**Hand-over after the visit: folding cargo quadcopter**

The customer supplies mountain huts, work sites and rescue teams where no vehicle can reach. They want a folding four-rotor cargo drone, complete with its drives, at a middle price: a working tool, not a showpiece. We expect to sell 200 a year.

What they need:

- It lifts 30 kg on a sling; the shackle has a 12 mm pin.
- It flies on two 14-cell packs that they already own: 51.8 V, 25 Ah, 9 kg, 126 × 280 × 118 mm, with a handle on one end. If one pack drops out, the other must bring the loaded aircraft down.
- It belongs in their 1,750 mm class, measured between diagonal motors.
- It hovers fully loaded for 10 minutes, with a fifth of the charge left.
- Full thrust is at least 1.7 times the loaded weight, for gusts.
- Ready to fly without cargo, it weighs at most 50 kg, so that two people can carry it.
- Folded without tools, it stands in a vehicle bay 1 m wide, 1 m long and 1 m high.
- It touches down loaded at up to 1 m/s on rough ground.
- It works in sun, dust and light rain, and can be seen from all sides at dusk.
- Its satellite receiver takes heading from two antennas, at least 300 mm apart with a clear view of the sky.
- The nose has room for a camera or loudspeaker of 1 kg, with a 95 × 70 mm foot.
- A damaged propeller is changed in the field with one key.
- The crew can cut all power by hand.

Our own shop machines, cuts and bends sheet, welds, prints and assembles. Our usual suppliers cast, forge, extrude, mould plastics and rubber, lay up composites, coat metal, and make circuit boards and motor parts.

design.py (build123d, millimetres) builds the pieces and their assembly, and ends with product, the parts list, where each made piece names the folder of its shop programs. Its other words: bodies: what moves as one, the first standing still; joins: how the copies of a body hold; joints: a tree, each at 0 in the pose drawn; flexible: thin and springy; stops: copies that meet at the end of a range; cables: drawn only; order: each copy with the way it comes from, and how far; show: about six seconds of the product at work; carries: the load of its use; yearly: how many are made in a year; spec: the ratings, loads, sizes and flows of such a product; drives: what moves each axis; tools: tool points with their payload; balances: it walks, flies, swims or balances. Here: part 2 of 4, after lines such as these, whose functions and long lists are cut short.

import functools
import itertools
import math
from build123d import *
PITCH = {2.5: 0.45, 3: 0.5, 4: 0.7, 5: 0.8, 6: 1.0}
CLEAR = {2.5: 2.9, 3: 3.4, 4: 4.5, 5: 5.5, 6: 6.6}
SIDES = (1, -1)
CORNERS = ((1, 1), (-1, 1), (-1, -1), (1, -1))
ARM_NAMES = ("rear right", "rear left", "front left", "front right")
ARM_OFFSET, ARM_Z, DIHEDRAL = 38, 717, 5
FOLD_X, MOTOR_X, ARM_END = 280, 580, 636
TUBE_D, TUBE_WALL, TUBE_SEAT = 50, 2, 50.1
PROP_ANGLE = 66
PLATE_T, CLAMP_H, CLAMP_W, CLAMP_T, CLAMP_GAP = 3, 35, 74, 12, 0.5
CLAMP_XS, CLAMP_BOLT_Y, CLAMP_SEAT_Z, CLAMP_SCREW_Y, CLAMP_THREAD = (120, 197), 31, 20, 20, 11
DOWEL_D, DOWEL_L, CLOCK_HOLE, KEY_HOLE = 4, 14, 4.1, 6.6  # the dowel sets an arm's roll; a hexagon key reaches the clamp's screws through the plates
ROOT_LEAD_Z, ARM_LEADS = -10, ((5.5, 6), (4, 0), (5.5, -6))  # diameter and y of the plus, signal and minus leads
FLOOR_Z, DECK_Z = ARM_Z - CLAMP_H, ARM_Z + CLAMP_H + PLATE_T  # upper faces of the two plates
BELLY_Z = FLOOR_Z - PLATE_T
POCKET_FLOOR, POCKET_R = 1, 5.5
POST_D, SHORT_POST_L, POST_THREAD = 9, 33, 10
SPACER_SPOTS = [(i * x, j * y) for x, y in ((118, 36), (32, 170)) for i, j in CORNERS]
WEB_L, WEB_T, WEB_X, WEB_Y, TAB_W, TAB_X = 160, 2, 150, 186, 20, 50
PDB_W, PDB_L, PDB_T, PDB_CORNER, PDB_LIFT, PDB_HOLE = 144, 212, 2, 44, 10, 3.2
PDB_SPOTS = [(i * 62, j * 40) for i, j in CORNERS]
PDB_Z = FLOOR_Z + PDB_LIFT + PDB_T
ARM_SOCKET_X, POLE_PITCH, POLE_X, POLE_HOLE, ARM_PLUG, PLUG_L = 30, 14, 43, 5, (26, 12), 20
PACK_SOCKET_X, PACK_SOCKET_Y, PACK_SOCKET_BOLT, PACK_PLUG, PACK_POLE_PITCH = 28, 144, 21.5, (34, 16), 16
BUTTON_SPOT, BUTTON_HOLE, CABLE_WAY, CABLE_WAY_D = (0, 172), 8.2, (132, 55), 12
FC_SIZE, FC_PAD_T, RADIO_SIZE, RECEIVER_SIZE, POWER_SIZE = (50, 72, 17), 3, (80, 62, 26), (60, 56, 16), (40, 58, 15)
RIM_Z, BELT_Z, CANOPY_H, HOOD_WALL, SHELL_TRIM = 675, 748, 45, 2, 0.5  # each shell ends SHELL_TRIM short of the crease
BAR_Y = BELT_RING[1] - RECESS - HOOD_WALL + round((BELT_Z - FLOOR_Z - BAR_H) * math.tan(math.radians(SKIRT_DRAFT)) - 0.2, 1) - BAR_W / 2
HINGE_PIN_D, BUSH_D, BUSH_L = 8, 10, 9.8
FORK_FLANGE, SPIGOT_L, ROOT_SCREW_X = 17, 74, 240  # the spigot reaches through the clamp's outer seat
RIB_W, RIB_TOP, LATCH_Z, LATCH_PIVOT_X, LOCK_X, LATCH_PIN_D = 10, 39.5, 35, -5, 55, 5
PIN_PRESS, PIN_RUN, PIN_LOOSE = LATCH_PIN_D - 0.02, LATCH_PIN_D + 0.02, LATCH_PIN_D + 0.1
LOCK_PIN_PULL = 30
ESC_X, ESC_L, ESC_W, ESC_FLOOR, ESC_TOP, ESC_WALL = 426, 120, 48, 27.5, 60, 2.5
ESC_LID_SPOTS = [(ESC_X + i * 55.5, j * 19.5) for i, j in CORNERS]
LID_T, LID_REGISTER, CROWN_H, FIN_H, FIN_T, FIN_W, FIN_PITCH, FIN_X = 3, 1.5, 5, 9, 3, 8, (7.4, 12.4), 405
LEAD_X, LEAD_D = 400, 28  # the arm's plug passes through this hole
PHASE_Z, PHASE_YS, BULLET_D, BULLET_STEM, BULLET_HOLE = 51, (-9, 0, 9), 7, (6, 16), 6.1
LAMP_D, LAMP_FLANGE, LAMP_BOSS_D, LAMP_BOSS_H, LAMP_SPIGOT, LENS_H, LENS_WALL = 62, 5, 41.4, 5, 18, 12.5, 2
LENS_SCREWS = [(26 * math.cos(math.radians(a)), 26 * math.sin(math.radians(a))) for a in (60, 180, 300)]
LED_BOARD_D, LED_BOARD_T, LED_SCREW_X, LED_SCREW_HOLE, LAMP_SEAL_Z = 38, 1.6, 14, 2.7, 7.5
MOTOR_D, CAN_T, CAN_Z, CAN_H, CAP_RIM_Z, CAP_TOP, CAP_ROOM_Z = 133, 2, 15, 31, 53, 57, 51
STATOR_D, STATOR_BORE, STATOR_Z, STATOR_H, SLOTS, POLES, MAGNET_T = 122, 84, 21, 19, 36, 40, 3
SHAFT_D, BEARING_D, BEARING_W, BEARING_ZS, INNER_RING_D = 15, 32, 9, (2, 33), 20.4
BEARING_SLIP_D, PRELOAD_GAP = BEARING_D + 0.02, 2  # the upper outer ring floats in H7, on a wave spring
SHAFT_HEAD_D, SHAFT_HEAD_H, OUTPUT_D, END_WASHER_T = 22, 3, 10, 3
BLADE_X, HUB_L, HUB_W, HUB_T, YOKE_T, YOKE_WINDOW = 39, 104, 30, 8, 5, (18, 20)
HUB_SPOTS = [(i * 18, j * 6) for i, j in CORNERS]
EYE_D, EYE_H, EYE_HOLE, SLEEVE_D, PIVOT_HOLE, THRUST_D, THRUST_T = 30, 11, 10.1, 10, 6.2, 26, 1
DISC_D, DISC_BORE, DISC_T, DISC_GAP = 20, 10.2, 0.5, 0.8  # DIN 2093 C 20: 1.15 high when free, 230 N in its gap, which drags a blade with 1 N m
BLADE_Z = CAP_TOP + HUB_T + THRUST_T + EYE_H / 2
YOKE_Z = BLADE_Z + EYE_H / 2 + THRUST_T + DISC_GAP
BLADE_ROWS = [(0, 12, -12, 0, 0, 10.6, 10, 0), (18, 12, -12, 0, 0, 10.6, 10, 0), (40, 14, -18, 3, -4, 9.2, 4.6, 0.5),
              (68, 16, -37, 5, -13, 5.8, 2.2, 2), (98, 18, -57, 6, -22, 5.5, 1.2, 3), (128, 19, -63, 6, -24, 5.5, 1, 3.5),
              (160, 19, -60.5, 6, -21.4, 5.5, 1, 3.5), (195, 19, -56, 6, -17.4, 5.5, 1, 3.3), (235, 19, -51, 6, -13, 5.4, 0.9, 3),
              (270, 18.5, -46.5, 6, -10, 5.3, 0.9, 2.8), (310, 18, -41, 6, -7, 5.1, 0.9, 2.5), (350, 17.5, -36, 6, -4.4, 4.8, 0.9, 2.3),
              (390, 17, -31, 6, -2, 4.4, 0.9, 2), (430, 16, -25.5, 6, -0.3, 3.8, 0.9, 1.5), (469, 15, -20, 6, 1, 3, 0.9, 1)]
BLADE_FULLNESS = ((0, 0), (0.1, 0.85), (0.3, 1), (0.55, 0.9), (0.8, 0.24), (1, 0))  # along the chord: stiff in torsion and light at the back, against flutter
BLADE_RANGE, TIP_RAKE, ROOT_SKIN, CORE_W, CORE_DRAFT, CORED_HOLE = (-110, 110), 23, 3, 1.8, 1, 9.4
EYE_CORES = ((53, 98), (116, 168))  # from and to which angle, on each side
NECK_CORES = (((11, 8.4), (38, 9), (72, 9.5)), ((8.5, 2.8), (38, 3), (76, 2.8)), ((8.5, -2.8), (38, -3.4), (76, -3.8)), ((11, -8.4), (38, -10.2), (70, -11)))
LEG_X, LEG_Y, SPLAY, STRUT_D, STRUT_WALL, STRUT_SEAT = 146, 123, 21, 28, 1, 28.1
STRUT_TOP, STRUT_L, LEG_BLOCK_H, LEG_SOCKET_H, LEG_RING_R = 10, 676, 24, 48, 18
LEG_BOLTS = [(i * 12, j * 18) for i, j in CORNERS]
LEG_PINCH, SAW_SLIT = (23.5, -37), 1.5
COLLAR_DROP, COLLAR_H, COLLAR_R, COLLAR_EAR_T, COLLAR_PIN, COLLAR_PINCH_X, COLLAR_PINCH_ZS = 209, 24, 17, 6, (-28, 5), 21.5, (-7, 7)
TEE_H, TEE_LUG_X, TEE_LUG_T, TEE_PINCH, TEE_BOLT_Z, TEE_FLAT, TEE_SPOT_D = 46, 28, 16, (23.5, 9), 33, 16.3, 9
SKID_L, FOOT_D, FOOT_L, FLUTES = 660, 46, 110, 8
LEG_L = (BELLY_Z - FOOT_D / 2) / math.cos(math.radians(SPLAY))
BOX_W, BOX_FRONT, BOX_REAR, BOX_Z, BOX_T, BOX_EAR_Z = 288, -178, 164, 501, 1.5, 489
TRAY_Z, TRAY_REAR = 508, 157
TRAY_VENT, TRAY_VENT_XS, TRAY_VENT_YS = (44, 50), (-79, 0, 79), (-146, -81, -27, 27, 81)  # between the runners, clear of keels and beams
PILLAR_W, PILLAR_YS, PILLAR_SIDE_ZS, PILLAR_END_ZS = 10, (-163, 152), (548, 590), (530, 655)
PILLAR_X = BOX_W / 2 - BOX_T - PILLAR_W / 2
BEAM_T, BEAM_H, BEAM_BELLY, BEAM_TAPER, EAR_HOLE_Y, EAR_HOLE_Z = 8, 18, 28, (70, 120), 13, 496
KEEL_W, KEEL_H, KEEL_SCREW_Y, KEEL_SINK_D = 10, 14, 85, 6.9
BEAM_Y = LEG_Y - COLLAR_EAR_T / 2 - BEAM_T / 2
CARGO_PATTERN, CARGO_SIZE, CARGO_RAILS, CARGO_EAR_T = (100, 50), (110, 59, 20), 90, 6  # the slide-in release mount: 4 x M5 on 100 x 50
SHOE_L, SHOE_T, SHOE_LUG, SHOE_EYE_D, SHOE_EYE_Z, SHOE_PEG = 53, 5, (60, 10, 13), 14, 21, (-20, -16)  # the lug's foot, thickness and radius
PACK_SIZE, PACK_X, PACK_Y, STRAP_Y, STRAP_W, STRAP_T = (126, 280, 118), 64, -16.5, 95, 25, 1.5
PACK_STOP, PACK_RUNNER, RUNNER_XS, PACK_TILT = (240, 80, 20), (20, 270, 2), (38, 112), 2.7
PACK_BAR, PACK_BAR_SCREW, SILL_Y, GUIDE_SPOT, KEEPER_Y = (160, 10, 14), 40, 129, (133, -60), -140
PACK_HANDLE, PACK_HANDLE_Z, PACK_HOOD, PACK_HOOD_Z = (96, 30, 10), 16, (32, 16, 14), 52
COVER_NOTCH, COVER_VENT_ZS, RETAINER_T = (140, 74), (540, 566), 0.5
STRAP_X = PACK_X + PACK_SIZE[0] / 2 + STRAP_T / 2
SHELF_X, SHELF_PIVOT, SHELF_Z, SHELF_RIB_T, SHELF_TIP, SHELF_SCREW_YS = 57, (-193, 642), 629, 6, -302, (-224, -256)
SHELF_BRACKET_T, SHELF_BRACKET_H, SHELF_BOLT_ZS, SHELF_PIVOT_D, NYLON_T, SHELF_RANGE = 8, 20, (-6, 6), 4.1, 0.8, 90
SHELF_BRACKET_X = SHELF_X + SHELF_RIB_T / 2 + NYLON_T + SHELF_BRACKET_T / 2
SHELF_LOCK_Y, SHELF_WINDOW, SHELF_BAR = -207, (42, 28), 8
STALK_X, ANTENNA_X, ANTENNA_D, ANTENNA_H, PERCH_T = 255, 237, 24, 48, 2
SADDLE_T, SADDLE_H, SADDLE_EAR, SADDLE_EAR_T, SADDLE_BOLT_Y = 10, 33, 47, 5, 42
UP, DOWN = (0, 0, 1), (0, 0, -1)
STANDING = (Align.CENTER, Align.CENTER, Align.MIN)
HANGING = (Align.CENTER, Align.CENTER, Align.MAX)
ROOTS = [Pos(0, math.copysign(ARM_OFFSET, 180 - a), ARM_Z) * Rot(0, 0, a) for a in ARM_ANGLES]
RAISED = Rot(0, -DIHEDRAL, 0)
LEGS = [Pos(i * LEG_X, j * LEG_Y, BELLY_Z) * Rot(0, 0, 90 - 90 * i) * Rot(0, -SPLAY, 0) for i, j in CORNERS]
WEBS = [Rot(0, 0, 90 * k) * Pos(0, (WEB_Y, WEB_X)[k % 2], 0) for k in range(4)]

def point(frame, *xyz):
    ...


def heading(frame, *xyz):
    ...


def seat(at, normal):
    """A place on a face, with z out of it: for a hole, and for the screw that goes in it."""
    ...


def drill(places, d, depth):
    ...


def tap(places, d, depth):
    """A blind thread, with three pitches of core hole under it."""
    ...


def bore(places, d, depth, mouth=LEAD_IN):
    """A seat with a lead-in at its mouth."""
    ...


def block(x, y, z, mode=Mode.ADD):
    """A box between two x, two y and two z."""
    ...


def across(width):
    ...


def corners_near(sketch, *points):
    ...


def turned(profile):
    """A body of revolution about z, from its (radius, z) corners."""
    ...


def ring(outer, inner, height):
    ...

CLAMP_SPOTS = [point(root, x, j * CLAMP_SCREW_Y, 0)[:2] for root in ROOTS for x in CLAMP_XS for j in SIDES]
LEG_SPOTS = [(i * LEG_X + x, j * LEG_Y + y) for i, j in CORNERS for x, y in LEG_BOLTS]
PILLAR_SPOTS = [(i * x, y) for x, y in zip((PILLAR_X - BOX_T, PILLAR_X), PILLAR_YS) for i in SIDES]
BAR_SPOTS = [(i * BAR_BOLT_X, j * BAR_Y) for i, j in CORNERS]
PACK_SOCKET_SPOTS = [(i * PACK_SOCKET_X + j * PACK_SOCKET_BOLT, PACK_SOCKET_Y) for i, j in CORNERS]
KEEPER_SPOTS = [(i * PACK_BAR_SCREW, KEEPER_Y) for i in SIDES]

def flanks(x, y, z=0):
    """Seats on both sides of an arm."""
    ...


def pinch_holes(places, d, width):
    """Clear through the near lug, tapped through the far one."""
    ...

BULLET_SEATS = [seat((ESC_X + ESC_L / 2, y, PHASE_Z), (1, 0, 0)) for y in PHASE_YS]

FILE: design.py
def make_blade_hub():
    with BuildPart() as hub:
        with BuildSketch():
            SlotOverall(HUB_L, HUB_W)
        extrude(amount=HUB_T)
        bore([seat((0, 0, 0), DOWN)], OUTPUT_D, HUB_T)
        drill([Pos(x, y, HUB_T) for x, y in HUB_SPOTS], CLEAR[4], HUB_T)
        drill([Pos(i * BLADE_X, 0, HUB_T) for i in SIDES], 6, HUB_T)
    return hub.part


def make_blade_yoke():
    """The top plate that ties both pivot screws together; the hub's four screws go in through its windows."""
    with BuildPart() as yoke:
        with BuildSketch():
            SlotOverall(HUB_L, HUB_W)
            with GridLocations(36, 0, 2, 1):
                RectangleRounded(*YOKE_WINDOW, 4, mode=Mode.SUBTRACT)
            Circle(5, mode=Mode.SUBTRACT)
        extrude(amount=YOKE_T)
        drill([Pos(i * BLADE_X, 0, YOKE_T) for i in SIDES], PIVOT_HOLE, YOKE_T)
    return yoke.part


def blade_section(x, lead, trail, lead_z, trail_z, thick, edge, camber):
    upper, lower = [[(lead + (trail - lead) * u, lead_z + (trail_z - lead_z) * u + 4 * camber * u * (1 - u) + side * (edge + (thick - edge) * f) / 2)
                     for u, f in BLADE_FULLNESS] for side in SIDES]
    with BuildSketch(Plane.YZ.offset(x)) as section:
        with BuildLine():
            for skin in (upper, lower):
                add(Edge.make_spline([Vector(p) for p in skin], parameters=[u for u, _ in BLADE_FULLNESS]))
            Spline(upper[0], (lead + edge / 5, lead_z), lower[0])
            Spline(upper[-1], (trail - edge / 5, trail_z), lower[-1])
        make_face()
    return section.sketch


@functools.cache
def blade_blank():
    """As moulded: gated through a diaphragm in its pivot hole, so that the fibres run along the neck and no weld line crosses it.

    At full thrust the neck carries 4.3 kN outward and 9 N m of bending, 43 MPa; the blade is free of flutter to 4100 rpm."""
    r, h = EYE_D / 2, EYE_H / 2
    with BuildPart() as blank:
        loft([blade_section(*row) for row in BLADE_ROWS])
        neck, (tip_x, _, tip_y) = BLADE_ROWS[1][0], BLADE_ROWS[-1][:3]
        split(bisect_by=Plane.YZ.offset(neck))
        extrude(blank.faces().sort_by(Axis.X)[0], amount=neck)
        under_skin = Pos(0, 0, -ROOT_SKIN) * blank.part
        split(bisect_by=Plane((tip_x, tip_y + 2, 0), z_dir=heading(Rot(0, 0, TIP_RAKE), 1, 0, 0)), keep=Keep.BOTTOM)
        add(turned([(0, -h), (r - 0.3, -h), (r, 0), (r - 0.3, h), (0, h)]))
        with BuildSketch(Plane.XY.offset(-h)):  # narrow cores from beneath part the eye and the neck into even ribs
            Circle(CORED_HOLE / 2)
            for start, end in EYE_CORES:
                for span in ((start, end), (-end, -start)):
                    SlotArc(Edge.make_circle((r + CORED_HOLE / 2) / 2, start_angle=span[0], end_angle=span[1]), CORE_W)
        extrude(amount=EYE_H - ROOT_SKIN, taper=CORE_DRAFT, mode=Mode.SUBTRACT)
        with BuildSketch(Plane.XY.offset(-2 * h)):
            for way in NECK_CORES:
                SlotArc(Edge.make_three_point_arc(*way), CORE_W)
        add(extrude(amount=4 * h, taper=CORE_DRAFT, mode=Mode.PRIVATE) & under_skin, mode=Mode.SUBTRACT)
    return blank.part


def make_blade_ccw():
    with BuildPart() as blade:
        add(blade_blank())
        drill([Pos(0, 0, EYE_H / 2)], EYE_HOLE, EYE_H)
    return blade.part


def make_blade_cw():
    with BuildPart() as blade:
        add(make_blade_ccw())
        mirror(about=Plane.XZ, mode=Mode.REPLACE)
    return blade.part


# ---------------------------------------------------------------- landing gear

def lugged_ring(radius, *lugs):
    """A ring with lugs (reach along x, width), blended in."""
    with BuildSketch() as section:
        Circle(radius)
        for reach, width in lugs:
            with Locations((reach / 2, 0)):
                Rectangle(abs(reach), width)
            root = math.copysign(math.sqrt(radius ** 2 - width ** 2 / 4), reach)
            fillet(corners_near(section, (root, width / 2), (root, -width / 2)), 3.2)
    return section.sketch


LEG_LUG, COLLAR_LUG = (29, 14), (26, 12)
LEG_PINCH_SEAT = flanks(LEG_PINCH[0], LEG_LUG[1] / 2, LEG_PINCH[1])[0]
COLLAR_PINCH_SEATS = [flanks(COLLAR_PINCH_X, COLLAR_LUG[1] / 2, z)[0] for z in COLLAR_PINCH_ZS]
TEE_PINCH_SEATS = [Pos(TEE_PINCH[0], j * TEE_PINCH[1], TEE_LUG_T / 2) for j in SIDES]
# A screw through each clamp's wall enters a hole in the strut, so that the cargo never hangs on friction alone
LEG_PEG_SEAT, COLLAR_PEG_SEAT = flanks(0, LEG_RING_R, LEG_PINCH[1])[0], flanks(0, COLLAR_R)[0]
TEE_FLOOR = LEG_L - STRUT_TOP - STRUT_L


def make_leg_socket():
    belly = Rot(0, SPLAY, 0)
    with BuildPart() as socket:
        with BuildSketch(Plane.XY.offset(-LEG_BLOCK_H)) as plan:
            half = [(LEG_LUG[0], LEG_LUG[1] / 2), (16, 23), (-21, 23)]
            Polygon(*half, *[(x, -y) for x, y in half[::-1]], align=None)
            fillet(plan.vertices().sort_by(Axis.X)[:4], 4)
        extrude(amount=2 * LEG_BLOCK_H)
        split(bisect_by=Plane(belly), keep=Keep.BOTTOM)
        extrude(Plane.XY.offset(-LEG_SOCKET_H) * lugged_ring(LEG_RING_R, LEG_LUG), amount=LEG_SOCKET_H - LEG_BLOCK_H)
        bore([seat((0, 0, -LEG_SOCKET_H), DOWN)], STRUT_SEAT, LEG_SOCKET_H - STRUT_TOP)
        block((STRUT_D / 2 - 1, LEG_LUG[0]), across(SAW_SLIT), (-LEG_SOCKET_H, LEG_BLOCK_H), Mode.SUBTRACT)
        pinch_holes([LEG_PINCH_SEAT], 4, LEG_LUG[1])
        drill([LEG_PEG_SEAT], 4, 6)
        tap([belly * Pos(x, y, 0) for x, y in LEG_BOLTS], 4, 9)
    return socket.part


def make_strut():
    with BuildPart() as strut:
        add(ring(STRUT_D, STRUT_D - 2 * STRUT_WALL, STRUT_L))
        drill(flanks(0, STRUT_D / 2, TEE_BOLT_Z - TEE_FLOOR), CLEAR[4], 5)
        drill([Pos(0, 0, STRUT_TOP + STRUT_L) * LEG_PEG_SEAT], CLEAR[4], 9)
        drill([Pos(0, 0, STRUT_TOP + STRUT_L - COLLAR_DROP) * COLLAR_PEG_SEAT], CLEAR[3], 8)
    return strut.part


def make_skid():
    return ring(STRUT_D, STRUT_D - 2 * STRUT_WALL, SKID_L)


def make_strut_collar():
    with BuildPart() as collar:
        extrude(lugged_ring(COLLAR_R, COLLAR_LUG, (COLLAR_PIN[0] - 7, COLLAR_EAR_T)), amount=COLLAR_H / 2, both=True)
        bore([Pos(0, 0, COLLAR_H / 2)], STRUT_SEAT, COLLAR_H)
        block((0, COLLAR_LUG[0]), across(SAW_SLIT), across(COLLAR_H), Mode.SUBTRACT)
        pinch_holes(COLLAR_PINCH_SEATS, 3, COLLAR_LUG[1])
        drill([COLLAR_PEG_SEAT], 3, 5)
        drill(flanks(COLLAR_PIN[0], COLLAR_EAR_T / 2, COLLAR_PIN[1])[:1], CLEAR[5], COLLAR_EAR_T)
    return collar.part


def make_skid_tee():
    with BuildPart() as tee:
        with BuildSketch(Plane.XZ) as side:
            Circle(COLLAR_R)
            with Locations((0, COLLAR_R / 2)):
                Rectangle(2 * COLLAR_R, COLLAR_R)
            with Locations((TEE_LUG_X / 2, 0)):
                Rectangle(TEE_LUG_X, TEE_LUG_T)
            fillet(corners_near(side, (COLLAR_R - 2, -TEE_LUG_T / 2)), 5.5)
        extrude(amount=COLLAR_R + 0.5, both=True)
        Cylinder(COLLAR_R, TEE_H, align=STANDING)
        bore([Pos(0, 0, TEE_H)], STRUT_SEAT, TEE_H - TEE_FLOOR)
        bore(flanks(0, COLLAR_R + 0.5), STRUT_SEAT, 2 * COLLAR_R)
        block((0, TEE_LUG_X), across(2 * TEE_LUG_X), across(SAW_SLIT), Mode.SUBTRACT)
        pinch_holes(TEE_PINCH_SEATS, 3, TEE_LUG_T)
        drill(flanks(0, TEE_FLAT + 2, TEE_BOLT_Z), TEE_SPOT_D, 2)
        drill(flanks(0, TEE_FLAT, TEE_BOLT_Z), CLEAR[4], 5)
    return tee.part


def make_skid_sleeve():
    r, hole = FOOT_D / 2, STRUT_D / 2 - 0.4
    with BuildPart() as sleeve:
        add(turned([(hole + 1, 0), (r - 1.5, 0), (r, 1.5), (r, FOOT_L), (hole + 1, FOOT_L), (hole, FOOT_L - 1), (hole, 1)]))
        with BuildSketch():
            with PolarLocations(r + 0.8, FLUTES, start_angle=180 / FLUTES):
                Circle(2)
        extrude(amount=FOOT_L, mode=Mode.SUBTRACT)
    return sleeve.part


# ---------------------------------------------------------------- battery box

BEAM_PIN = point(LEGS[0], COLLAR_PIN[0], 0, COLLAR_PIN[1] - COLLAR_DROP)[::2]
KEEL_X, KEEL_L = CARGO_PATTERN[0] / 2, 2 * BEAM_Y - BEAM_T
KEEL_SPOTS = [(i * KEEL_X, j * KEEL_SCREW_Y) for i, j in CORNERS]
BOX_TOP, COVER_TOP, BOX_BEND = BELLY_Z - 0.3, RIM_Z - 1, 1.5


def make_box_side():
    """In (y, z): arched beneath, notched for the leg sockets and the cross beams."""
    with BuildPart() as side:
        with BuildSketch(Plane.YZ):
            Polygon((BOX_FRONT + 1, BOX_TOP), (BOX_FRONT + 1, BOX_Z), (-160, BOX_Z), (-135, BOX_EAR_Z), (-95, BOX_EAR_Z), (-30, BOX_Z), (30, BOX_Z),
                    (95, BOX_EAR_Z), (BOX_REAR, BOX_EAR_Z), (BOX_REAR, BOX_TOP), align=None)
            fillet(vertices().filter_by(lambda v: v.X == BOX_REAR), 4)
            with Locations(*[(j * LEG_Y, BOX_TOP) for j in SIDES]):
                RectangleRounded(48, 112, 4, mode=Mode.SUBTRACT)
            with Locations(*[(j * BEAM_Y, TRAY_Z - BEAM_H) for j in SIDES]):
                Rectangle(BEAM_T + 1, 2 * BEAM_H + 1, mode=Mode.SUBTRACT)
            with Locations(*[(y, z) for y in PILLAR_YS for z in PILLAR_SIDE_ZS]):
                Circle(CLEAR[3] / 2, mode=Mode.SUBTRACT)
            with Locations(*[(j * BEAM_Y + k * EAR_HOLE_Y, EAR_HOLE_Z) for j, k in CORNERS]):
                Circle(CLEAR[3] / 2, mode=Mode.SUBTRACT)
        extrude(amount=BOX_T / 2, both=True)
    return side.part


SHELF_BOLTS = [(i * SHELF_BRACKET_X, SHELF_PIVOT[1] + z) for i in SIDES for z in SHELF_BOLT_ZS]
BOX_INSIDE, BOX_FLANGE_Y = BOX_W - 2 * BOX_T, PILLAR_YS[0] + 8


def make_box_front():
    """Its two flanges lie between the sides and the front pillars."""
    with BuildPart() as front:
        with BuildSketch(Plane.XY.offset(BOX_Z)):
            with Locations((0, BOX_FLANGE_Y)):
                RectangleRounded(BOX_INSIDE, 2 * (BOX_FLANGE_Y - BOX_FRONT), BOX_BEND + BOX_T)
                RectangleRounded(BOX_INSIDE - 2 * BOX_T, 2 * (BOX_FLANGE_Y - BOX_FRONT - BOX_T), BOX_BEND, mode=Mode.SUBTRACT)
            split(bisect_by=Plane.XZ.offset(-BOX_FLANGE_Y), keep=Keep.TOP)
        extrude(amount=BOX_TOP - BOX_Z)
        drill([seat((x, BOX_FRONT, z), (0, -1, 0)) for x, z in SHELF_BOLTS], CLEAR[3], BOX_T)
        drill([seat((BOX_W / 2, PILLAR_YS[0], z), (1, 0, 0)) for z in PILLAR_SIDE_ZS], CLEAR[3], BOX_W)
    return front.part


PILLAR_FOOT = TRAY_Z + PLATE_T
PACK_Z = PILLAR_FOOT + PACK_RUNNER[2]
TRAY_BARS = [Pos(0, SILL_Y, PILLAR_FOOT)] + [Pos(i * GUIDE_SPOT[0], GUIDE_SPOT[1], PILLAR_FOOT) * Rot(0, 0, 90) for i in SIDES]
TRAY_BAR_SPOTS = [point(bar, i * PACK_BAR_SCREW, 0, 0)[:2] for bar in TRAY_BARS for i in SIDES]


def make_box_pillar():
    with BuildPart() as pillar:
        block(across(PILLAR_W), across(PILLAR_W), (PILLAR_FOOT, BELLY_Z))
        tap([seat((0, 0, PILLAR_FOOT), DOWN), seat((0, 0, BELLY_Z), UP)], 4, POST_THREAD)
        drill([seat((PILLAR_W / 2, 0, z), (1, 0, 0)) for z in PILLAR_SIDE_ZS], 3, PILLAR_W)
        drill([seat((0, PILLAR_W / 2, z), (0, 1, 0)) for z in PILLAR_END_ZS], 3, PILLAR_W)
    return pillar.part


def make_battery_tray():
    front = BOX_FRONT + BOX_T + 0.5
    with BuildPart() as tray:
        with BuildSketch():
            wide, narrow = BOX_INSIDE / 2 - 0.5, BOX_INSIDE / 2 - BOX_T - 0.5
            half = [(narrow, front), (narrow, BOX_FLANGE_Y), (wide, BOX_FLANGE_Y + 12), (wide, TRAY_REAR)]
            Polygon(*half, *[(-x, y) for x, y in half[::-1]], align=None)
            fillet(vertices(), 3.5)
            with Locations(*itertools.product(TRAY_VENT_XS, TRAY_VENT_YS)):
                RectangleRounded(*TRAY_VENT, POCKET_R, mode=Mode.SUBTRACT)
            with Locations(*[(i * STRAP_X, STRAP_Y) for i in SIDES]):
                SlotOverall(STRAP_W + 5, 4, rotation=90, mode=Mode.SUBTRACT)
        extrude(amount=PLATE_T)
        drill([Pos(x, y, PLATE_T) for x, y in PILLAR_SPOTS + TRAY_BAR_SPOTS], CLEAR[4], PLATE_T)
        drill([Pos(*CABLE_WAY, PLATE_T)], CABLE_WAY_D, PLATE_T)
        with Locations(*[(x, y, PLATE_T) for x, y in KEEL_SPOTS]):
            CounterSinkHole(CLEAR[3] / 2, KEEL_SINK_D / 2, counter_sink_angle=90)
    return tray.part


def make_pack_bar():
    """Four of these cage the packs: a sill behind them, a guide on each side, and a keeper over their front ends."""
    with BuildPart() as bar:
        Box(*PACK_BAR, align=STANDING)
        drill([Pos(i * PACK_BAR_SCREW, 0, PACK_BAR[2]) for i in SIDES], 4, PACK_BAR[2])
    return bar.part


def make_battery_cover():
    """Its notch leaves both plugs open to the hand: they go in last, and are pulled first."""
    with BuildPart() as cover:
        with BuildSketch():
            with Locations((0, (TRAY_Z + COVER_TOP) / 2)):
                Rectangle(BOX_INSIDE - 1, COVER_TOP - TRAY_Z)
            with Locations((0, COVER_TOP)):
                Rectangle(COVER_NOTCH[0], 2 * COVER_NOTCH[1], mode=Mode.SUBTRACT)
            fillet(vertices(), 4)
            with Locations(*[(i * PACK_X, z) for i in SIDES for z in COVER_VENT_ZS]):
                SlotOverall(84, 12, mode=Mode.SUBTRACT)
        extrude(amount=WEB_T)
        drill([Pos(i * PILLAR_X, z, WEB_T) for i in SIDES for z in PILLAR_END_ZS], CLEAR[3], WEB_T)
    return cover.part


def make_cross_beam():
    """Runs under the tray from one strut collar to the other, and hands the cargo's weight to the struts; deepest where the keels load it."""
    x, z = BEAM_PIN
    half = [(BEAM_TAPER[0], TRAY_Z - BEAM_BELLY), (BEAM_TAPER[1], TRAY_Z - BEAM_H), (BOX_W / 2 + 12, TRAY_Z - BEAM_H),
            (x - 3, z - 8), (x + 7, z - 6), (x + 5, z + 9), (BOX_W / 2 + 22, TRAY_Z)]
    with BuildPart() as beam:
        with BuildSketch() as side:
            Polygon(*half, *[(-a, b) for a, b in half[::-1]], align=None)
            fillet(side.vertices(), 6)
        extrude(amount=BEAM_T)
        drill([Pos(i * x, z, BEAM_T) for i in SIDES], 5, BEAM_T)
        drill([Pos(i * KEEL_X, TRAY_Z - KEEL_H / 2, BEAM_T) for i in SIDES], CLEAR[5], BEAM_T)
    return beam.part


def make_keel_bar():
    with BuildPart() as keel:
        Box(KEEL_W, KEEL_L, KEEL_H, align=HANGING)
        tap(flanks(0, KEEL_L / 2, -KEEL_H / 2), 5, 14)
        drill([Pos(0, j * CARGO_PATTERN[1] / 2, 0) for j in SIDES], 5, KEEL_H)
        drill([Pos(0, j * KEEL_SCREW_Y, 0) for j in SIDES], 3, KEEL_H)
    return keel.part


CARGO_SPOTS = [(i * CARGO_PATTERN[0] / 2, j * CARGO_PATTERN[1] / 2) for i, j in CORNERS]
CARGO_BED, CARGO_GROOVE, CARGO_RAIL_W, CARGO_LIP = 10, 5.1, 7.5, 2.5


def make_cargo_mount():
    """The rails that the cargo shoe, or a release in its place, slides into from behind as far as a stop; drawn rails up."""
    width, length, height = CARGO_SIZE
    with BuildPart() as mount:
        with BuildSketch() as plan:
            RectangleRounded(width, length, 3)
            with GridLocations(CARGO_RAILS + 20, 0, 2, 1):
                RectangleRounded(20, 39, 3.2, mode=Mode.SUBTRACT)
        extrude(amount=CARGO_EAR_T)
        block(across(CARGO_RAILS), across(length), (0, height))
        block(across(CARGO_RAILS - 2 * CARGO_RAIL_W), across(length), (CARGO_BED, height), Mode.SUBTRACT)
        block(across(CARGO_RAILS - 2 * (CARGO_RAIL_W - CARGO_LIP)), across(length), (CARGO_BED, CARGO_BED + CARGO_GROOVE), Mode.SUBTRACT)
        block(across(70), across(length), (0, CARGO_EAR_T), Mode.SUBTRACT)
        block(across(24), (SHOE_L / 2, length / 2), (CARGO_BED, height))
        with BuildSketch():
            with Locations((29, 3)):
                RectangleRounded(8, 14, 3.2)
        extrude(amount=CARGO_BED, mode=Mode.SUBTRACT)
        drill([Pos(x, y, CARGO_EAR_T) for x, y in CARGO_SPOTS], CLEAR[5], CARGO_EAR_T)
        drill([Pos(*SHOE_PEG, CARGO_BED)], CLEAR[5], CARGO_BED)
    return mount.part


def make_cargo_shoe():
    """A slide with an eye for the sling's shackle; it hangs on the mount's lips, and a screw pegs it to the bed. Drawn eye up."""
    foot, thick, radius = SHOE_LUG
    with BuildPart() as shoe:
        with BuildSketch() as plan:
            Rectangle(CARGO_RAILS - 2 * (CARGO_RAIL_W - CARGO_LIP) - 0.4, SHOE_L)
            chamfer(plan.vertices(), 2)
        extrude(amount=SHOE_T)
        with BuildSketch(Plane.XZ):
            shoulder = (radius * math.sin(math.radians(45)), SHOE_EYE_Z + radius * math.cos(math.radians(45)))
            Polygon((-foot / 2, SHOE_T), (foot / 2, SHOE_T), (foot / 2, sum(shoulder) - foot / 2), shoulder, (-shoulder[0], shoulder[1]),
                    (-foot / 2, sum(shoulder) - foot / 2), align=None)
            with Locations((0, SHOE_EYE_Z)):
                Circle(radius)
                Circle(SHOE_EYE_D / 2, mode=Mode.SUBTRACT)
        extrude(amount=thick / 2, both=True)
        drill([Pos(*SHOE_PEG, SHOE_T)], 5, SHOE_T)
    return shoe.part


def pad(width, length, thickness):
    with BuildPart() as part:
        with BuildSketch():
            RectangleRounded(width, length, 5)
        extrude(amount=thickness)
    return part.part


def make_pack_stop():
    return pad(*PACK_STOP)


def make_pack_runner():
    return pad(*PACK_RUNNER)


def make_damping_pad():
    return pad(46, 68, FC_PAD_T)

def make_shelf():
    with BuildPart() as shelf:
        with BuildSketch():
            with Locations((0, SHELF_TIP + 48)):
                RectangleRounded(2 * SHELF_X + 10, 82, 8)
                with GridLocations(SHELF_WINDOW[0] + SHELF_BAR, SHELF_WINDOW[1] + SHELF_BAR, 2, 2):
                    RectangleRounded(*SHELF_WINDOW, 5, mode=Mode.SUBTRACT)
        extrude(amount=PLATE_T)
        drill([Pos(i * SHELF_X, y, PLATE_T) for i in SIDES for y in SHELF_SCREW_YS], CLEAR[3], PLATE_T)
    return shelf.part


def make_shelf_rib():
    """In (y, z). Lifted level, its heel meets the box and its second hole lines up with the bracket's, for the pin that carries the load."""
    (y, z), low = SHELF_PIVOT, SHELF_Z + PLATE_T
    with BuildPart() as rib:
        with BuildSketch(Plane.YZ) as side:
            Polygon((SHELF_TIP, low), (y + 5, low), (BOX_FRONT - 0.05, z + 8), (y, z + 8), (SHELF_TIP, low + 3), align=None)
            fillet(corners_near(side, (y + 5, low)), 6)
        extrude(amount=SHELF_RIB_T / 2, both=True)
        drill([seat((SHELF_RIB_T / 2, y, z), (1, 0, 0))], SHELF_PIVOT_D, SHELF_RIB_T)
        drill([seat((SHELF_RIB_T / 2, SHELF_LOCK_Y, z), (1, 0, 0))], PIN_LOOSE, SHELF_RIB_T)
        tap([seat((0, v, low), DOWN) for v in SHELF_SCREW_YS], 3, 6)
    return rib.part


def make_shelf_bracket():
    y, z = SHELF_PIVOT
    with BuildPart() as bracket:
        with BuildSketch(Plane.YZ) as side:
            h = SHELF_BRACKET_H / 2
            Polygon((SHELF_LOCK_Y - 7, z - h + 4), (BOX_FRONT, z - h - 1), (BOX_FRONT, z + h + 1), (SHELF_LOCK_Y - 7, z + h - 4), align=None)
            fillet(side.vertices().sort_by(Axis.X)[:2], 5)
        extrude(amount=SHELF_BRACKET_T / 2, both=True)
        drill([seat((SHELF_BRACKET_T / 2, y, z), (1, 0, 0))], SHELF_PIVOT_D, SHELF_BRACKET_T)
        drill([seat((SHELF_BRACKET_T / 2, SHELF_LOCK_Y, z), (1, 0, 0))], PIN_LOOSE, SHELF_BRACKET_T)
        tap([seat((0, BOX_FRONT, z + v), (0, 1, 0)) for v in SHELF_BOLT_ZS], 3, 6)
    return bracket.part


# ---------------------------------------------------------------- antennas

def make_antenna_saddle():
    """Half of the clamp that carries an antenna's stalk."""
    ear = CLAMP_GAP + SADDLE_EAR_T
    half = [(SADDLE_EAR, CLAMP_GAP), (SADDLE_EAR, ear), (34, ear), (24, 20), (9, SADDLE_H)]
    with BuildPart() as saddle:
        with BuildSketch(Plane.YZ) as side:
            Polygon(*half, *[(-y, z) for y, z in half[::-1]], align=None)
            fillet(corners_near(side, *[(j * y, z) for j in SIDES for y, z in half[2:4]]), 6)
            Circle(TUBE_D / 2 - 0.02, mode=Mode.SUBTRACT)
        extrude(amount=SADDLE_T / 2, both=True)
        drill([Pos(0, SADDLE_BOLT_Y, ear)], CLEAR[3], SADDLE_EAR_T)
        drill([Pos(0, -SADDLE_BOLT_Y, ear)], 3, SADDLE_EAR_T)
        drill([Pos(0, 0, SADDLE_H)], 4, 10)
    return saddle.part


def make_antenna_perch():
    with BuildPart() as perch:
        with BuildSketch():
            with Locations((ANTENNA_X - STALK_X, 0)):
                Circle(ANTENNA_D / 2)
            with Locations(((ANTENNA_X - STALK_X) / 2 + 3, 0)):
                SlotOverall(STALK_X - ANTENNA_X + 7, 13)
        extrude(amount=PERCH_T)
        drill([Pos(0, 0, PERCH_T)], CLEAR[4], PERCH_T)
        drill([Pos(ANTENNA_X - STALK_X, 0, PERCH_T)], CLEAR[6], PERCH_T)
    return perch.part


# ---------------------------------------------------------------- bought parts

HEADS = {"cap": {2.5: (4.5, 2.5), 3: (5.5, 3), 4: (7, 4), 5: (8.5, 5), 6: (10, 6)}, "button": {2.5: (4.7, 1.4), 3: (5.7, 1.65), 4: (7.6, 2.2), 5: (9.5, 2.75), 6: (10.5, 3.3)}}
NUTS = {3: (5.5, 2.4, 4), 4: (7, 3.2, 5), 6: (10, 5.2, 7)}


def make_screw(kind, d, length):
    """ISO 4762 (cap) or ISO 7380 (button)."""
    r, (head, height) = d / 2, HEADS[kind][d]
    crown = [(head / 2, 0.9 * height), (0.45 * head, height)] if kind == "cap" else [(head / 2, 0.15 * height), (0.44 * head, 0.45 * height), (0.21 * head, height)]
    with BuildPart() as screw:
        add(turned([(0, -length), (0.76 * r, -length), (r, 0.12 * d - length), (r, 0), (head / 2, 0), *crown, (0, height)]))
        with BuildSketch(Plane.XY.offset(height)):
            RegularPolygon((0.4 if kind == "cap" else 0.3) * d, 6, major_radius=False)
        extrude(amount=-0.55 * height, mode=Mode.SUBTRACT)
    return screw.part


def make_countersunk_screw():
    return turned([(0, -10), (1.5, -10), (1.5, -1.86), (3.36, 0), (0, 0)])


def make_thumb_screw():
    return turned([(0, -10), (1.5, -10), (1.5, 0), (3, 0), (3, 5), (6, 5), (6, 7.5), (0, 7.5)])


def make_set_screw(d, length):
    """ISO 4026, with a flat point."""
    r = d / 2
    with BuildPart() as screw:
        add(turned([(0, -length), (2 * r / 3, -length), (r, r / 3 - length), (r, 0), (0, 0)]))
        with BuildSketch():
            RegularPolygon(d / 4, 6, major_radius=False)
        extrude(amount=-0.6 * d, mode=Mode.SUBTRACT)
    return screw.part


def make_nut(d, flats, height, collar):
    with BuildPart() as nut:
        with BuildSketch():
            RegularPolygon(flats / 2, 6, major_radius=False)
        extrude(amount=height)
        Cylinder(0.46 * flats, collar, align=STANDING)
        drill([Pos(0, 0, collar)], d, collar)
    return nut.part


# Shoulder screws: diameter and length of the shoulder, of the thread, and of the head.
HINGE_PIN, LATCH_PIVOT = (HINGE_PIN_D, 40, 6, 11, 13, 5.5), (LATCH_PIN_D, 20, 4, 8, 9, 4)


def make_shoulder_screw(d, shoulder, thread, length, head, height):
    r, end = d / 2 - 0.015, -shoulder - length
    with BuildPart() as screw:
        add(turned([(0, end), (thread / 2, end), (thread / 2, -shoulder), (r, -shoulder), (r, 0), (head / 2, 0), (head / 2, height), (0, height)]))
        with BuildSketch(Plane.XY.offset(height)):
            RegularPolygon(d / 4, 6, major_radius=False)
        extrude(amount=-0.6 * height, mode=Mode.SUBTRACT)
    return screw.part


def shoulder_thread(d, shoulder, thread, length, *head):
    return [{"male": True, "d": thread, "pitch": PITCH[thread], "from": [0, 0, -shoulder], "to": [0, 0, -shoulder - length]}]


def make_dowel(d, length):
    r, edge = d / 2, d / 10
    return turned([(0, 0), (r - edge, 0), (r, edge), (r, length - edge), (r - edge, length), (0, length)])


def make_lock_pin(grip):
    r, length = LATCH_PIN_D / 2 - 0.02, grip + 6
    return turned([(0, -length), (r - 0.5, -length), (r, 1 - length), (r, 0), (3.5, 0), (3.5, 3), (5, 4), (5, 6), (2, 6), (2, 7.5), (0, 7.5)])


def make_bearing_ring(inner):
    play, middle, r = 0 if inner else 0.05, BEARING_W / 2, BEARING_D / 2
    side, groove, half = INNER_RING_D / 2 + 6 * play, INNER_RING_D / 2 - 0.6 + play, 1.5 - play
    race = [(side, 0), (side, middle - half), (groove, middle - half), (groove, middle + half), (side, middle + half), (side, BEARING_W)]
    return turned(race + ([(SHAFT_D / 2, BEARING_W), (SHAFT_D / 2, 0)] if inner else [(r - 0.3, BEARING_W), (r, BEARING_W - 0.3), (r, 0.3), (r - 0.3, 0)]))


def make_disc_spring():
    return turned([(DISC_BORE / 2, DISC_GAP - DISC_T), (DISC_D / 2, 0), (DISC_D / 2, DISC_T), (DISC_BORE / 2, DISC_GAP)])


def make_preload_spring():
    return ring(BEARING_D - 0.5, BEARING_D - 5.5, PRELOAD_GAP)


def make_stator_core():
    yoke = STATOR_BORE / 2 + 5.5
    with BuildPart() as core:
        with BuildSketch():
            Circle(STATOR_D / 2)
            Circle(STATOR_D / 2 - 2, mode=Mode.SUBTRACT)
            with PolarLocations(STATOR_D / 2, SLOTS, start_angle=180 / SLOTS):
                Rectangle(6, 2.5, mode=Mode.SUBTRACT)
            with PolarLocations((yoke + STATOR_D / 2) / 2 - 1, SLOTS):
                Rectangle(STATOR_D / 2 - yoke, 4)
            Circle(yoke)
            Circle(STATOR_BORE / 2, mode=Mode.SUBTRACT)
        extrude(amount=STATOR_H)
    return core.part


def make_stator_winding():
    """A coil on every tooth, and the ring of links beneath them."""
    middle, turn = 53.3, 4
    with BuildPart() as winding:
        with BuildSketch(*[Plane(Rot(0, 0, 360 * k / SLOTS) * Plane.YZ.offset(middle).location) for k in range(SLOTS)]):
            with Locations((0, STATOR_H / 2)):
                RectangleRounded(8, STATOR_H + 2 * turn, 3)
                Rectangle(4, STATOR_H, mode=Mode.SUBTRACT)
        extrude(amount=5.2, both=True)
        with Locations((0, 0, -turn - 2)):
            add(ring(2 * middle + 2, 2 * middle - 13, 2.5))
    return winding.part


def make_magnet_set():
    outer = MOTOR_D - 2 * CAN_T - 0.06
    with BuildPart() as magnets:
        add(ring(outer, outer - 2 * MAGNET_T, STATOR_H + 2))
        with BuildSketch(Plane.XY.offset(1)):
            with PolarLocations(outer / 2, POLES):
                Rectangle(4 * MAGNET_T, 1.5)
        extrude(amount=STATOR_H + 2, mode=Mode.SUBTRACT)
    return magnets.part


ESC_BOARD_Z = ESC_TOP - 7


def make_power_stage():
    """Six rows of transistors under the lid, four capacitors beneath the board, and a sprung socket for each phase terminal."""
    with BuildPart() as stage:
        block((ESC_X - 50, ESC_X + 50), across(38), (ESC_BOARD_Z, ESC_BOARD_Z + 1.6))
        with Locations((ESC_X - 8, 0, ESC_BOARD_Z + 1.6)):
            with GridLocations(13, 12, 6, 3):
                Box(10, 9.5, 3.9, align=STANDING)
        with Locations(*[(ESC_X + x, j * 9, ESC_BOARD_Z - 6) for x in (-2, 25) for j in SIDES]):
            Cylinder(6.3, 26, rotation=(0, 90, 0))
        mouths = [place * Pos(0, 0, -7) for place in BULLET_SEATS]
        with Locations(*mouths):
            Cylinder(4, 12, align=HANGING)
        drill(mouths, BULLET_STEM[0] - 0.04, 10)
    return stage.part


def make_phase_terminal():
    """Plugs through the tub's wall into the power stage once the lid is shut, and is pulled before the lid is lifted."""
    r, (stem, length) = BULLET_D / 2, BULLET_STEM
    return turned([(0, -length), (stem / 2 - 1, -length), (stem / 2, 1 - length), (stem / 2, 0), (r, 0), (r, 7), (r - 0.7, 7.5), (r - 0.7, 9.5),
                   (r, 10), (r, 17), (r - 1, 18), (0, 18)])


GROMMET_GRIP, GROMMET_SLIT = 0.2, 0.2


def make_lead_grommet():
    """Split on one side, so that it goes round the leads after the plug has passed."""
    r = LEAD_D / 2 + GROMMET_GRIP
    with BuildPart() as grommet:
        add(turned([(r - 1.5, -10), (r, -10), (r, 0), (r + 2.5, 0), (r + 2.5, 1.5), (r - 1.5, 1.5)]))
        block((0, LEAD_D), across(GROMMET_SLIT), across(LEAD_D), Mode.SUBTRACT)
    return grommet.part


def make_root_grommet():
    """Shuts the arm's tube against rain and grips its three leads, which are laid in through a slit; x runs along the tube."""
    r = TUBE_D / 2 - TUBE_WALL + GROMMET_GRIP
    with BuildPart() as grommet:
        with Locations(seat((0, 0, 0), (-1, 0, 0))):
            add(turned([(0, 0), (r - 2, 0), (r - 2, -8), (r, -8), (r, 0), (r + 1.3, 0), (r + 1.3, 2), (0, 2)]))
        for d, y in ARM_LEADS:
            drill([seat((0, y, ROOT_LEAD_Z), (1, 0, 0))], d, 2)
        block((-2, 8), (ARM_LEADS[-1][1], TUBE_D), (ROOT_LEAD_Z, ROOT_LEAD_Z + GROMMET_SLIT), Mode.SUBTRACT)
    return grommet.part


def make_way_grommet():
    r, hole = CABLE_WAY_D / 2 + GROMMET_GRIP, CABLE_WAY_D / 2 - 1.2
    return turned([(hole, -PLATE_T - 1.6), (r - 0.7, -PLATE_T - 1.6), (r + 0.4, -PLATE_T), (r, -PLATE_T), (r, 0), (r + 1.3, 0), (r + 1.3, 1.2), (hole, 1.2)])


def make_lamp_seal():
    with BuildPart() as seal:
        Torus(20.25, 0.75)
    return seal.part


def make_pack():
    """Its rear end has a handle, and a hood from which both leads rise."""
    rear, (width, reach, height) = PACK_SIZE[1] / 2, PACK_HANDLE
    with BuildPart() as pack:
        Box(*PACK_SIZE, align=STANDING)
        fillet(pack.edges(), 6)
        with BuildSketch(Plane.XY.offset(PACK_HANDLE_Z)):
            with Locations((0, rear)):
                RectangleRounded(width, 2 * reach, 12)
                RectangleRounded(width - 14, 2 * reach - 14, 5, mode=Mode.SUBTRACT)
        extrude(amount=height)
        block(across(PACK_HOOD[0]), (rear, rear + PACK_HOOD[1]), (PACK_HOOD_Z, PACK_HOOD_Z + PACK_HOOD[2]))
    return pack.part


def make_pack_strap():
    top = PACK_Z - TRAY_Z + PACK_SIZE[2] + STRAP_T
    with BuildPart() as strap:
        with BuildSketch(Plane.XZ):
            RectangleRounded(2 * STRAP_X + STRAP_T, 2 * top, 6 + STRAP_T)
            RectangleRounded(2 * STRAP_X - STRAP_T, 2 * (top - STRAP_T), 6, mode=Mode.SUBTRACT)
            split(bisect_by=Plane.XZ, keep=Keep.BOTTOM)
            with Locations(*[(i * STRAP_X, -STRAP_T / 2) for i in SIDES]):
                Rectangle(14, STRAP_T)
        extrude(amount=STRAP_W / 2, both=True)
    return strap.part


def case(width, length, height, radius=4):
    with BuildPart() as part:
        with BuildSketch():
            RectangleRounded(width, length, radius)
        extrude(amount=height)
    return part.part


def module(width, length, height):
    """A small cased unit with a row of sockets on each of two sides."""
    with BuildPart() as unit:
        add(case(width, length, height))
        chamfer(unit.edges().group_by(Axis.Z)[-1], 1)
        with Locations(*[(i * width / 2, y, height / 2) for i in SIDES for y in (-15, 15)]):
            Box(6, 10, 4.5, mode=Mode.SUBTRACT)
    return unit.part


def make_radio():
    with BuildPart() as radio:
        add(module(*RADIO_SIZE))
        with BuildSketch(Plane.XY.offset(RADIO_SIZE[2])):
            Circle(19)
            Circle(8, mode=Mode.SUBTRACT)
            with PolarLocations(13, 7):
                Rectangle(16, 2, rotation=25, mode=Mode.SUBTRACT)
        extrude(amount=-7, mode=Mode.SUBTRACT)
    return radio.part


def plug_nose(size, play):
    """The key, two bevels, is at the plus pole, toward -x."""
    with BuildSketch() as nose:
        Rectangle(size[0] - 3 + play, size[1] - 3 + play)
        chamfer(nose.vertices().group_by(Axis.X)[0], 3)
    return nose.sketch


def make_socket(size):
    """A keyed two-pole socket, open toward +z."""
    with BuildPart() as socket:
        add(case(*size, PLUG_L, 3.2))
        extrude(Plane.XY.offset(PLUG_L) * plug_nose(size, 0.1), amount=-10, mode=Mode.SUBTRACT)
    return socket.part


def make_plug(size):
    with BuildPart() as plug:
        add(case(*size, PLUG_L, 3.2))
        extrude(plug_nose(size, 0.16), amount=-9.5)
    return plug.part


def make_pack_socket():
    with BuildPart() as socket:
        add(make_socket(PACK_PLUG))
        with BuildSketch(Plane.XY.offset(7)):
            SlotCenterToCenter(2 * PACK_SOCKET_BOLT, 8)
        extrude(amount=3)
        drill([Pos(i * PACK_SOCKET_BOLT, 0, 10) for i in SIDES], CLEAR[3], 3)
    return socket.part


PAYLOAD_SOCKET = (16, 24, 12)


def make_payload_socket():
    with BuildPart() as socket:
        add(case(*PAYLOAD_SOCKET, 2))
        drill([seat((0, 0, 0), DOWN)], 10, 8)
    return socket.part


def make_safety_button():
    with BuildPart() as button:
        add(turned([(0, -14), (4, -14), (4, 0), (5.5, 0), (5, 1.5), (3, 1.5), (3, 3.5), (0, 3.5)]))
        for i in SIDES:
            block((i * 1.2, i * 2.8), across(0.6), (-19, -14))
    return button.part


def make_antenna(d, height):
    with BuildPart() as antenna:
        add(turned([(0, -12), (3, -12), (3, 0), (d / 2, 0), (d / 2, height), (0, height)]))
        fillet(antenna.edges().group_by(Axis.Z)[-1], 3)
    return antenna.part


# ---------------------------------------------------------------- order of assembly

places, bodies, joins, groups = {}, {"frame": []}, [], []
joints, stops, drives, cables = [], [], [], []


class Bench:
    """Where one assembly is put together: it records each copy's place, its body, and its way in."""

    def __init__(self, name=None, frame=Location(), body="frame"):
        self.name, self.frame, self.body, self.steps = name, frame, body, []

    def step(self, copies, way, travel, **how):
        self.steps.append({"put": copies, "from": [round(v, 5) for v in heading(self.frame, *way)], "travel": travel, **how})

    def copy(self, piece, at=Location(), body=None):
        places.setdefault(piece, []).append(self.frame * at)
        name = f"{piece}-{len(places[piece])}"
        bodies.setdefault(body or self.body, []).append(name)
        return name

    def put(self, piece, at=Location(), way=UP, travel=120, body=None, **how):
        name = self.copy(piece, at, body)
        self.step([name], way, travel, **how)
        return name

    def drive(self, piece, seats, travel=30, body=None):
        """Screws, nuts and pins: each goes in along its own z."""
        names, ways = [self.copy(piece, at, body) for at in seats], [tuple(round(v, 5) for v in heading(at, *UP)) for at in seats]
        for way in dict.fromkeys(ways):
            self.step([name for name, w in zip(names, ways) if w == way], way, travel)
        return names

    def fit(self, group, way=UP, travel=150, **how):
        groups.append({"group": group.name, "steps": group.steps})
        self.step(["@" + group.name], way, travel, **how)


def join(how, first, *others):
    joins.extend([first, other, how] for other in others)


def hinge(name, on, at, axis, **more):
    joints.append({"name": name, "type": "hinge", "on": on, "moves": name.replace(" fold", " arm"), "at": point(at, 0, 0, 0), "axis": heading(at, *axis), **more})


def lock_pin(bench, piece, name, on, at):
    """A ball lock pin, on a lanyard; its balls hold it until its button is pressed"""
    joints.append({"name": name, "type": "slide", "on": on, "moves": name, "at": point(bench.frame * at, 0, 0, 0), "axis": heading(bench.frame * at, *UP),
                   "range": (0, LOCK_PIN_PULL), "loose": True})
    return bench.drive(piece, [at], body=name)[0]


def over(spots, z):
    return [Pos(x, y, z) for x, y in spots]


def under(spots, z):
    return [seat((x, y, z), DOWN) for x, y in spots]


OUT, IN, LEFT, FORE, AFT = (1, 0, 0), (-1, 0, 0), (0, 1, 0), (0, -1, 0), (0, 1, 0)
FLIPPED, OUTWARD = Rot(180, 0, 0), Rot(0, 90, 0)
line = Bench()

# Every screw without a locknut goes in with medium-strength thread locker, except the thumb screws and those of the hood;
# the draw screws have a locking patch.

# Lower plate, with all that screws to it.
lower_plate = line.put("Lower plate", Pos(0, 0, BELLY_Z))
leg_sockets = [line.put("Leg socket", leg, DOWN) for leg in LEGS]
line.drive("Button screw M4x10", over(LEG_SPOTS, FLOOR_Z))
for x, y in PILLAR_SPOTS:
    line.put("Box pillar", Pos(x, y, 0), DOWN)
line.drive("Button screw M4x12", over(PILLAR_SPOTS, FLOOR_Z))
line.drive("Spacer post", over(SPACER_SPOTS, FLOOR_Z), 80)
line.drive("Button screw M4x12", under(SPACER_SPOTS, BELLY_Z))
line.drive("Skirt bar", [Pos(0, j * BAR_Y, FLOOR_Z) for j in SIDES])
line.drive("Button screw M3x10", under(BAR_SPOTS, BELLY_Z))
join("press", lower_plate, line.put("Way grommet", Pos(*CABLE_WAY, FLOOR_Z)))
line.drive("Safety button", [Pos(*BUTTON_SPOT, BELLY_Z) * FLIPPED])
line.drive("Button nut", over([BUTTON_SPOT], FLOOR_Z))
pack_socket_seats = [Pos(i * PACK_SOCKET_X, PACK_SOCKET_Y, FLOOR_Z + 10) * FLIPPED for i in SIDES]
pack_sockets = [line.put("Pack socket", at) for at in pack_socket_seats]
line.drive("Cap screw M3x12", over(PACK_SOCKET_SPOTS, FLOOR_Z + 3))
line.drive("Locknut M3", under(PACK_SOCKET_SPOTS, BELLY_Z))

power = Bench("distribution board")
pdb = power.put("Distribution board", Pos(0, 0, PDB_Z - PDB_T))
arm_socket_seats = [root * Pos(ARM_SOCKET_X, 0, PDB_Z + ARM_PLUG[1] / 2 - ARM_Z) * Plane.YZ.location for root in ROOTS]
drive_sockets = [power.put("Drive socket", at) for at in arm_socket_seats]
join("solder", pdb, *drive_sockets)
fc_pad = power.put("Damping pad", Pos(0, 0, PDB_Z))
join("glue", fc_pad, pdb, power.put("Flight controller", Pos(0, 0, PDB_Z + FC_PAD_T)))
line.drive("Board spacer", over(PDB_SPOTS, FLOOR_Z))
line.fit(power)
line.drive("Cap screw M3x20", over(PDB_SPOTS, PDB_Z))
line.drive("Locknut M3", under(PDB_SPOTS, BELLY_Z))

# Arm roots, the packs' keeper and the webs.
forks, root_tubes = [], []
for name, root in zip(ARM_NAMES, ROOTS):
    stub = Bench(f"{name} root", root)
    root_tubes.append(stub.put("Root tube"))
    forks.append(stub.put("Hinge fork", Pos(FOLD_X, 0, 0) * RAISED, OUT))
    join("glue", root_tubes[-1], forks[-1])
    stub.drive("Button screw M4x6", [seat((ROOT_SCREW_X, 0, -TUBE_D / 2), DOWN)])
    halves = (Location(), FLIPPED)
    clamps = stub.drive("Root clamp", halves, 40)
    join("clamp", root_tubes[-1], *clamps)
    join("press", clamps[1], *stub.drive("Dowel 4x14", [FLIPPED * Pos(CLAMP_XS[0], 0, CLAMP_H - DOWEL_L)]))
    stub.drive("Cap screw M5x30", [half * Pos(x, CLAMP_BOLT_Y, CLAMP_SEAT_Z) for half in halves for x in CLAMP_XS], 50)
    line.fit(stub)
line.drive("Button screw M5x12", under(CLAMP_SPOTS, BELLY_Z), 200)
keeper, keeper_top = Bench("pack keeper"), BELLY_Z - SHORT_POST_L
keeper.put("Pack bar", Pos(0, KEEPER_Y, keeper_top - PACK_BAR[2]))
keeper.drive("Stud M4x16", over(KEEPER_SPOTS, keeper_top + 8))
keeper.drive("Short post", over(KEEPER_SPOTS, keeper_top))
line.fit(keeper, DOWN)
line.drive("Button screw M4x12", over(KEEPER_SPOTS, FLOOR_Z))
for web in WEBS:
    line.put("Side web", web * Pos(0, WEB_T / 2, ARM_Z) * Rot(90, 0, 0))


# Arms, each with its lamp, controller, motor and propeller; they lie on trestles until the upper deck is on.

def build_lamp(name, frame):
    lamp = Bench(f"{name} lamp", frame, f"{name} arm")
    lamp.put("Lamp base")
    lamp.put("Lamp seal", Pos(0, 0, LAMP_SEAL_Z))
    lamp.put("Lamp board", Pos(0, 0, LAMP_FLANGE + LAMP_BOSS_H))
    lamp.drive("Cap screw M2.5x6", over([(i * LED_SCREW_X, 0) for i in SIDES], LAMP_FLANGE + LAMP_BOSS_H + LED_BOARD_T))
    lamp.put("Lamp lens", Pos(0, 0, LAMP_FLANGE))
    lamp.drive("Cap screw M2.5x6", over(LENS_SCREWS, LAMP_FLANGE + LENS_WALL))
    return lamp


def build_controller(name, frame):
    sink = Bench(f"{name} heat sink", frame, f"{name} arm")
    lid, stage = sink.put("Controller lid", Pos(0, 0, ESC_TOP)), sink.put("Power stage", way=DOWN)
    join("glue", lid, stage)
    esc = Bench(f"{name} controller", frame, f"{name} arm")
    tub = esc.put("Controller tub")
    join("press", tub, esc.put("Lead grommet", Pos(LEAD_X, 0, ESC_FLOOR)))
    esc.fit(sink)
    esc.drive("Cap screw M3x8", over(ESC_LID_SPOTS, ESC_TOP + LID_T))
    join("press", stage, *esc.drive("Phase terminal", BULLET_SEATS))
    return esc, tub


def build_motor(name, frame, spin, hand):
    arm, turning = f"{name} arm", f"{name} rotor"
    rotor = Bench(f"{name} bell", frame * spin, turning)
    cap = rotor.put("Rotor cap")
    shaft = rotor.put("Motor shaft")
    can = rotor.put("Magnet ring", Pos(0, 0, CAN_Z), DOWN)
    magnets = rotor.put("Magnet set", Pos(0, 0, STATOR_Z - 1), DOWN)
    join("press", cap, shaft)
    join("glue", can, cap, magnets)
    motor = Bench(f"{name} motor", frame, arm)
    base = motor.put("Motor base")
    # The lower bearing is pressed into the base and takes the thrust. The upper one and the spacer come with the shaft, and slide in.
    outers = []
    for bench, z in zip((motor, rotor), BEARING_ZS):
        outer, inner = bench.copy("Bearing outer ring", Pos(0, 0, z), arm), bench.copy("Bearing inner ring", Pos(0, 0, z), turning)
        bench.step([outer, inner], DOWN, 60)
        join("press", shaft, inner)
        outers.append(outer)
    join("press", base, outers[0])
    rotor.put("Bearing spacer", Pos(0, 0, BEARING_ZS[0] + BEARING_W), DOWN)
    motor.put("Preload spring", Pos(0, 0, BEARING_ZS[1] - PRELOAD_GAP))
    stator = [motor.copy(piece, Pos(0, 0, STATOR_Z)) for piece in ("Stator core", "Stator winding")]
    motor.step(stator, UP, 60)
    join("glue", base, stator[0])
    motor.fit(rotor)
    motor.put("End washer", Pos(0, 0, BEARING_ZS[0] - END_WASHER_T), DOWN, body=turning)
    motor.drive("Cap screw M6x16", under([(0, 0)], BEARING_ZS[0] - END_WASHER_T), body=turning)
    hinge(turning, arm, frame, (0, 0, hand))
    # Loaded hover: 181 N at 2380 rpm and 8.8 N m. Full thrust: 345 N at 3300 rpm and 16.8 N m. Torque passes from the magnet ring
    # through the cap and the hub's four screws; the shaft and its end screw carry none of it.
    drives.append({"joint": turning, "by": [stator[1], magnets], "rated": 9, "peak": 18.4, "speed": 3300 * 6, "brake": False})
    return motor


def build_propeller(name, frame, hand):
    """Its blades are paired within 0.2 g; it is balanced on its hub's bore, and goes on and comes off whole."""
    turning = f"{name} rotor"
    prop, fitting = Bench(f"{name} propeller", frame, turning), Bench(frame=frame, body=turning)
    prop.put("Blade hub", Pos(0, 0, CAP_TOP))
    pivots, blades = [Rot(0, 0, a) * Pos(BLADE_X, 0, 0) for a in (0, 180)], []
    for k, pivot in enumerate(pivots):
        prop.put("Blade sleeve", pivot * Pos(0, 0, CAP_TOP + HUB_T))
        washer = prop.put("Thrust washer", pivot * Pos(0, 0, CAP_TOP + HUB_T))  # picked by thickness to give DISC_GAP
        blades.append(prop.put("Blade CCW" if hand > 0 else "Blade CW", pivot * Pos(0, 0, BLADE_Z), body=f"{name} blade {k + 1}"))
        prop.put("Thrust washer", pivot * Pos(0, 0, YOKE_Z - DISC_GAP - THRUST_T))
        prop.put("Disc spring", pivot * Pos(0, 0, YOKE_Z - DISC_GAP))  # 0.3 short of flat when the screw has clamped the sleeve solid
        hinge(f"{name} blade {k + 1}", turning, frame * pivot * Pos(0, 0, BLADE_Z), (0, 0, hand), range=BLADE_RANGE, holds_by=[washer, blades[k]])
    prop.put("Blade yoke", Pos(0, 0, YOKE_Z))
    prop.drive("Cap screw M6x25", [pivot * Pos(0, 0, YOKE_Z + YOKE_T) for pivot in pivots])
    fitting.fit(prop)
    hub_screws = fitting.drive("Bright screw M4x20", over(HUB_SPOTS, CAP_TOP + HUB_T), 40)
    for k, blade in enumerate(blades):
        heads = (hub_screws[2 * k - 1], hub_screws[2 * k])[::hand]
        stops.extend({"joint": f"{name} blade {k + 1}", "at": at, "between": [blade, head]} for at, head in zip(BLADE_RANGE, heads))
    return fitting.steps


def stowed(name):
    return {f"{name} rotor": PROP_ANGLE - 90, f"{name} blade 1": -90, f"{name} blade 2": 90}


propellers, motor_mounts = [], []
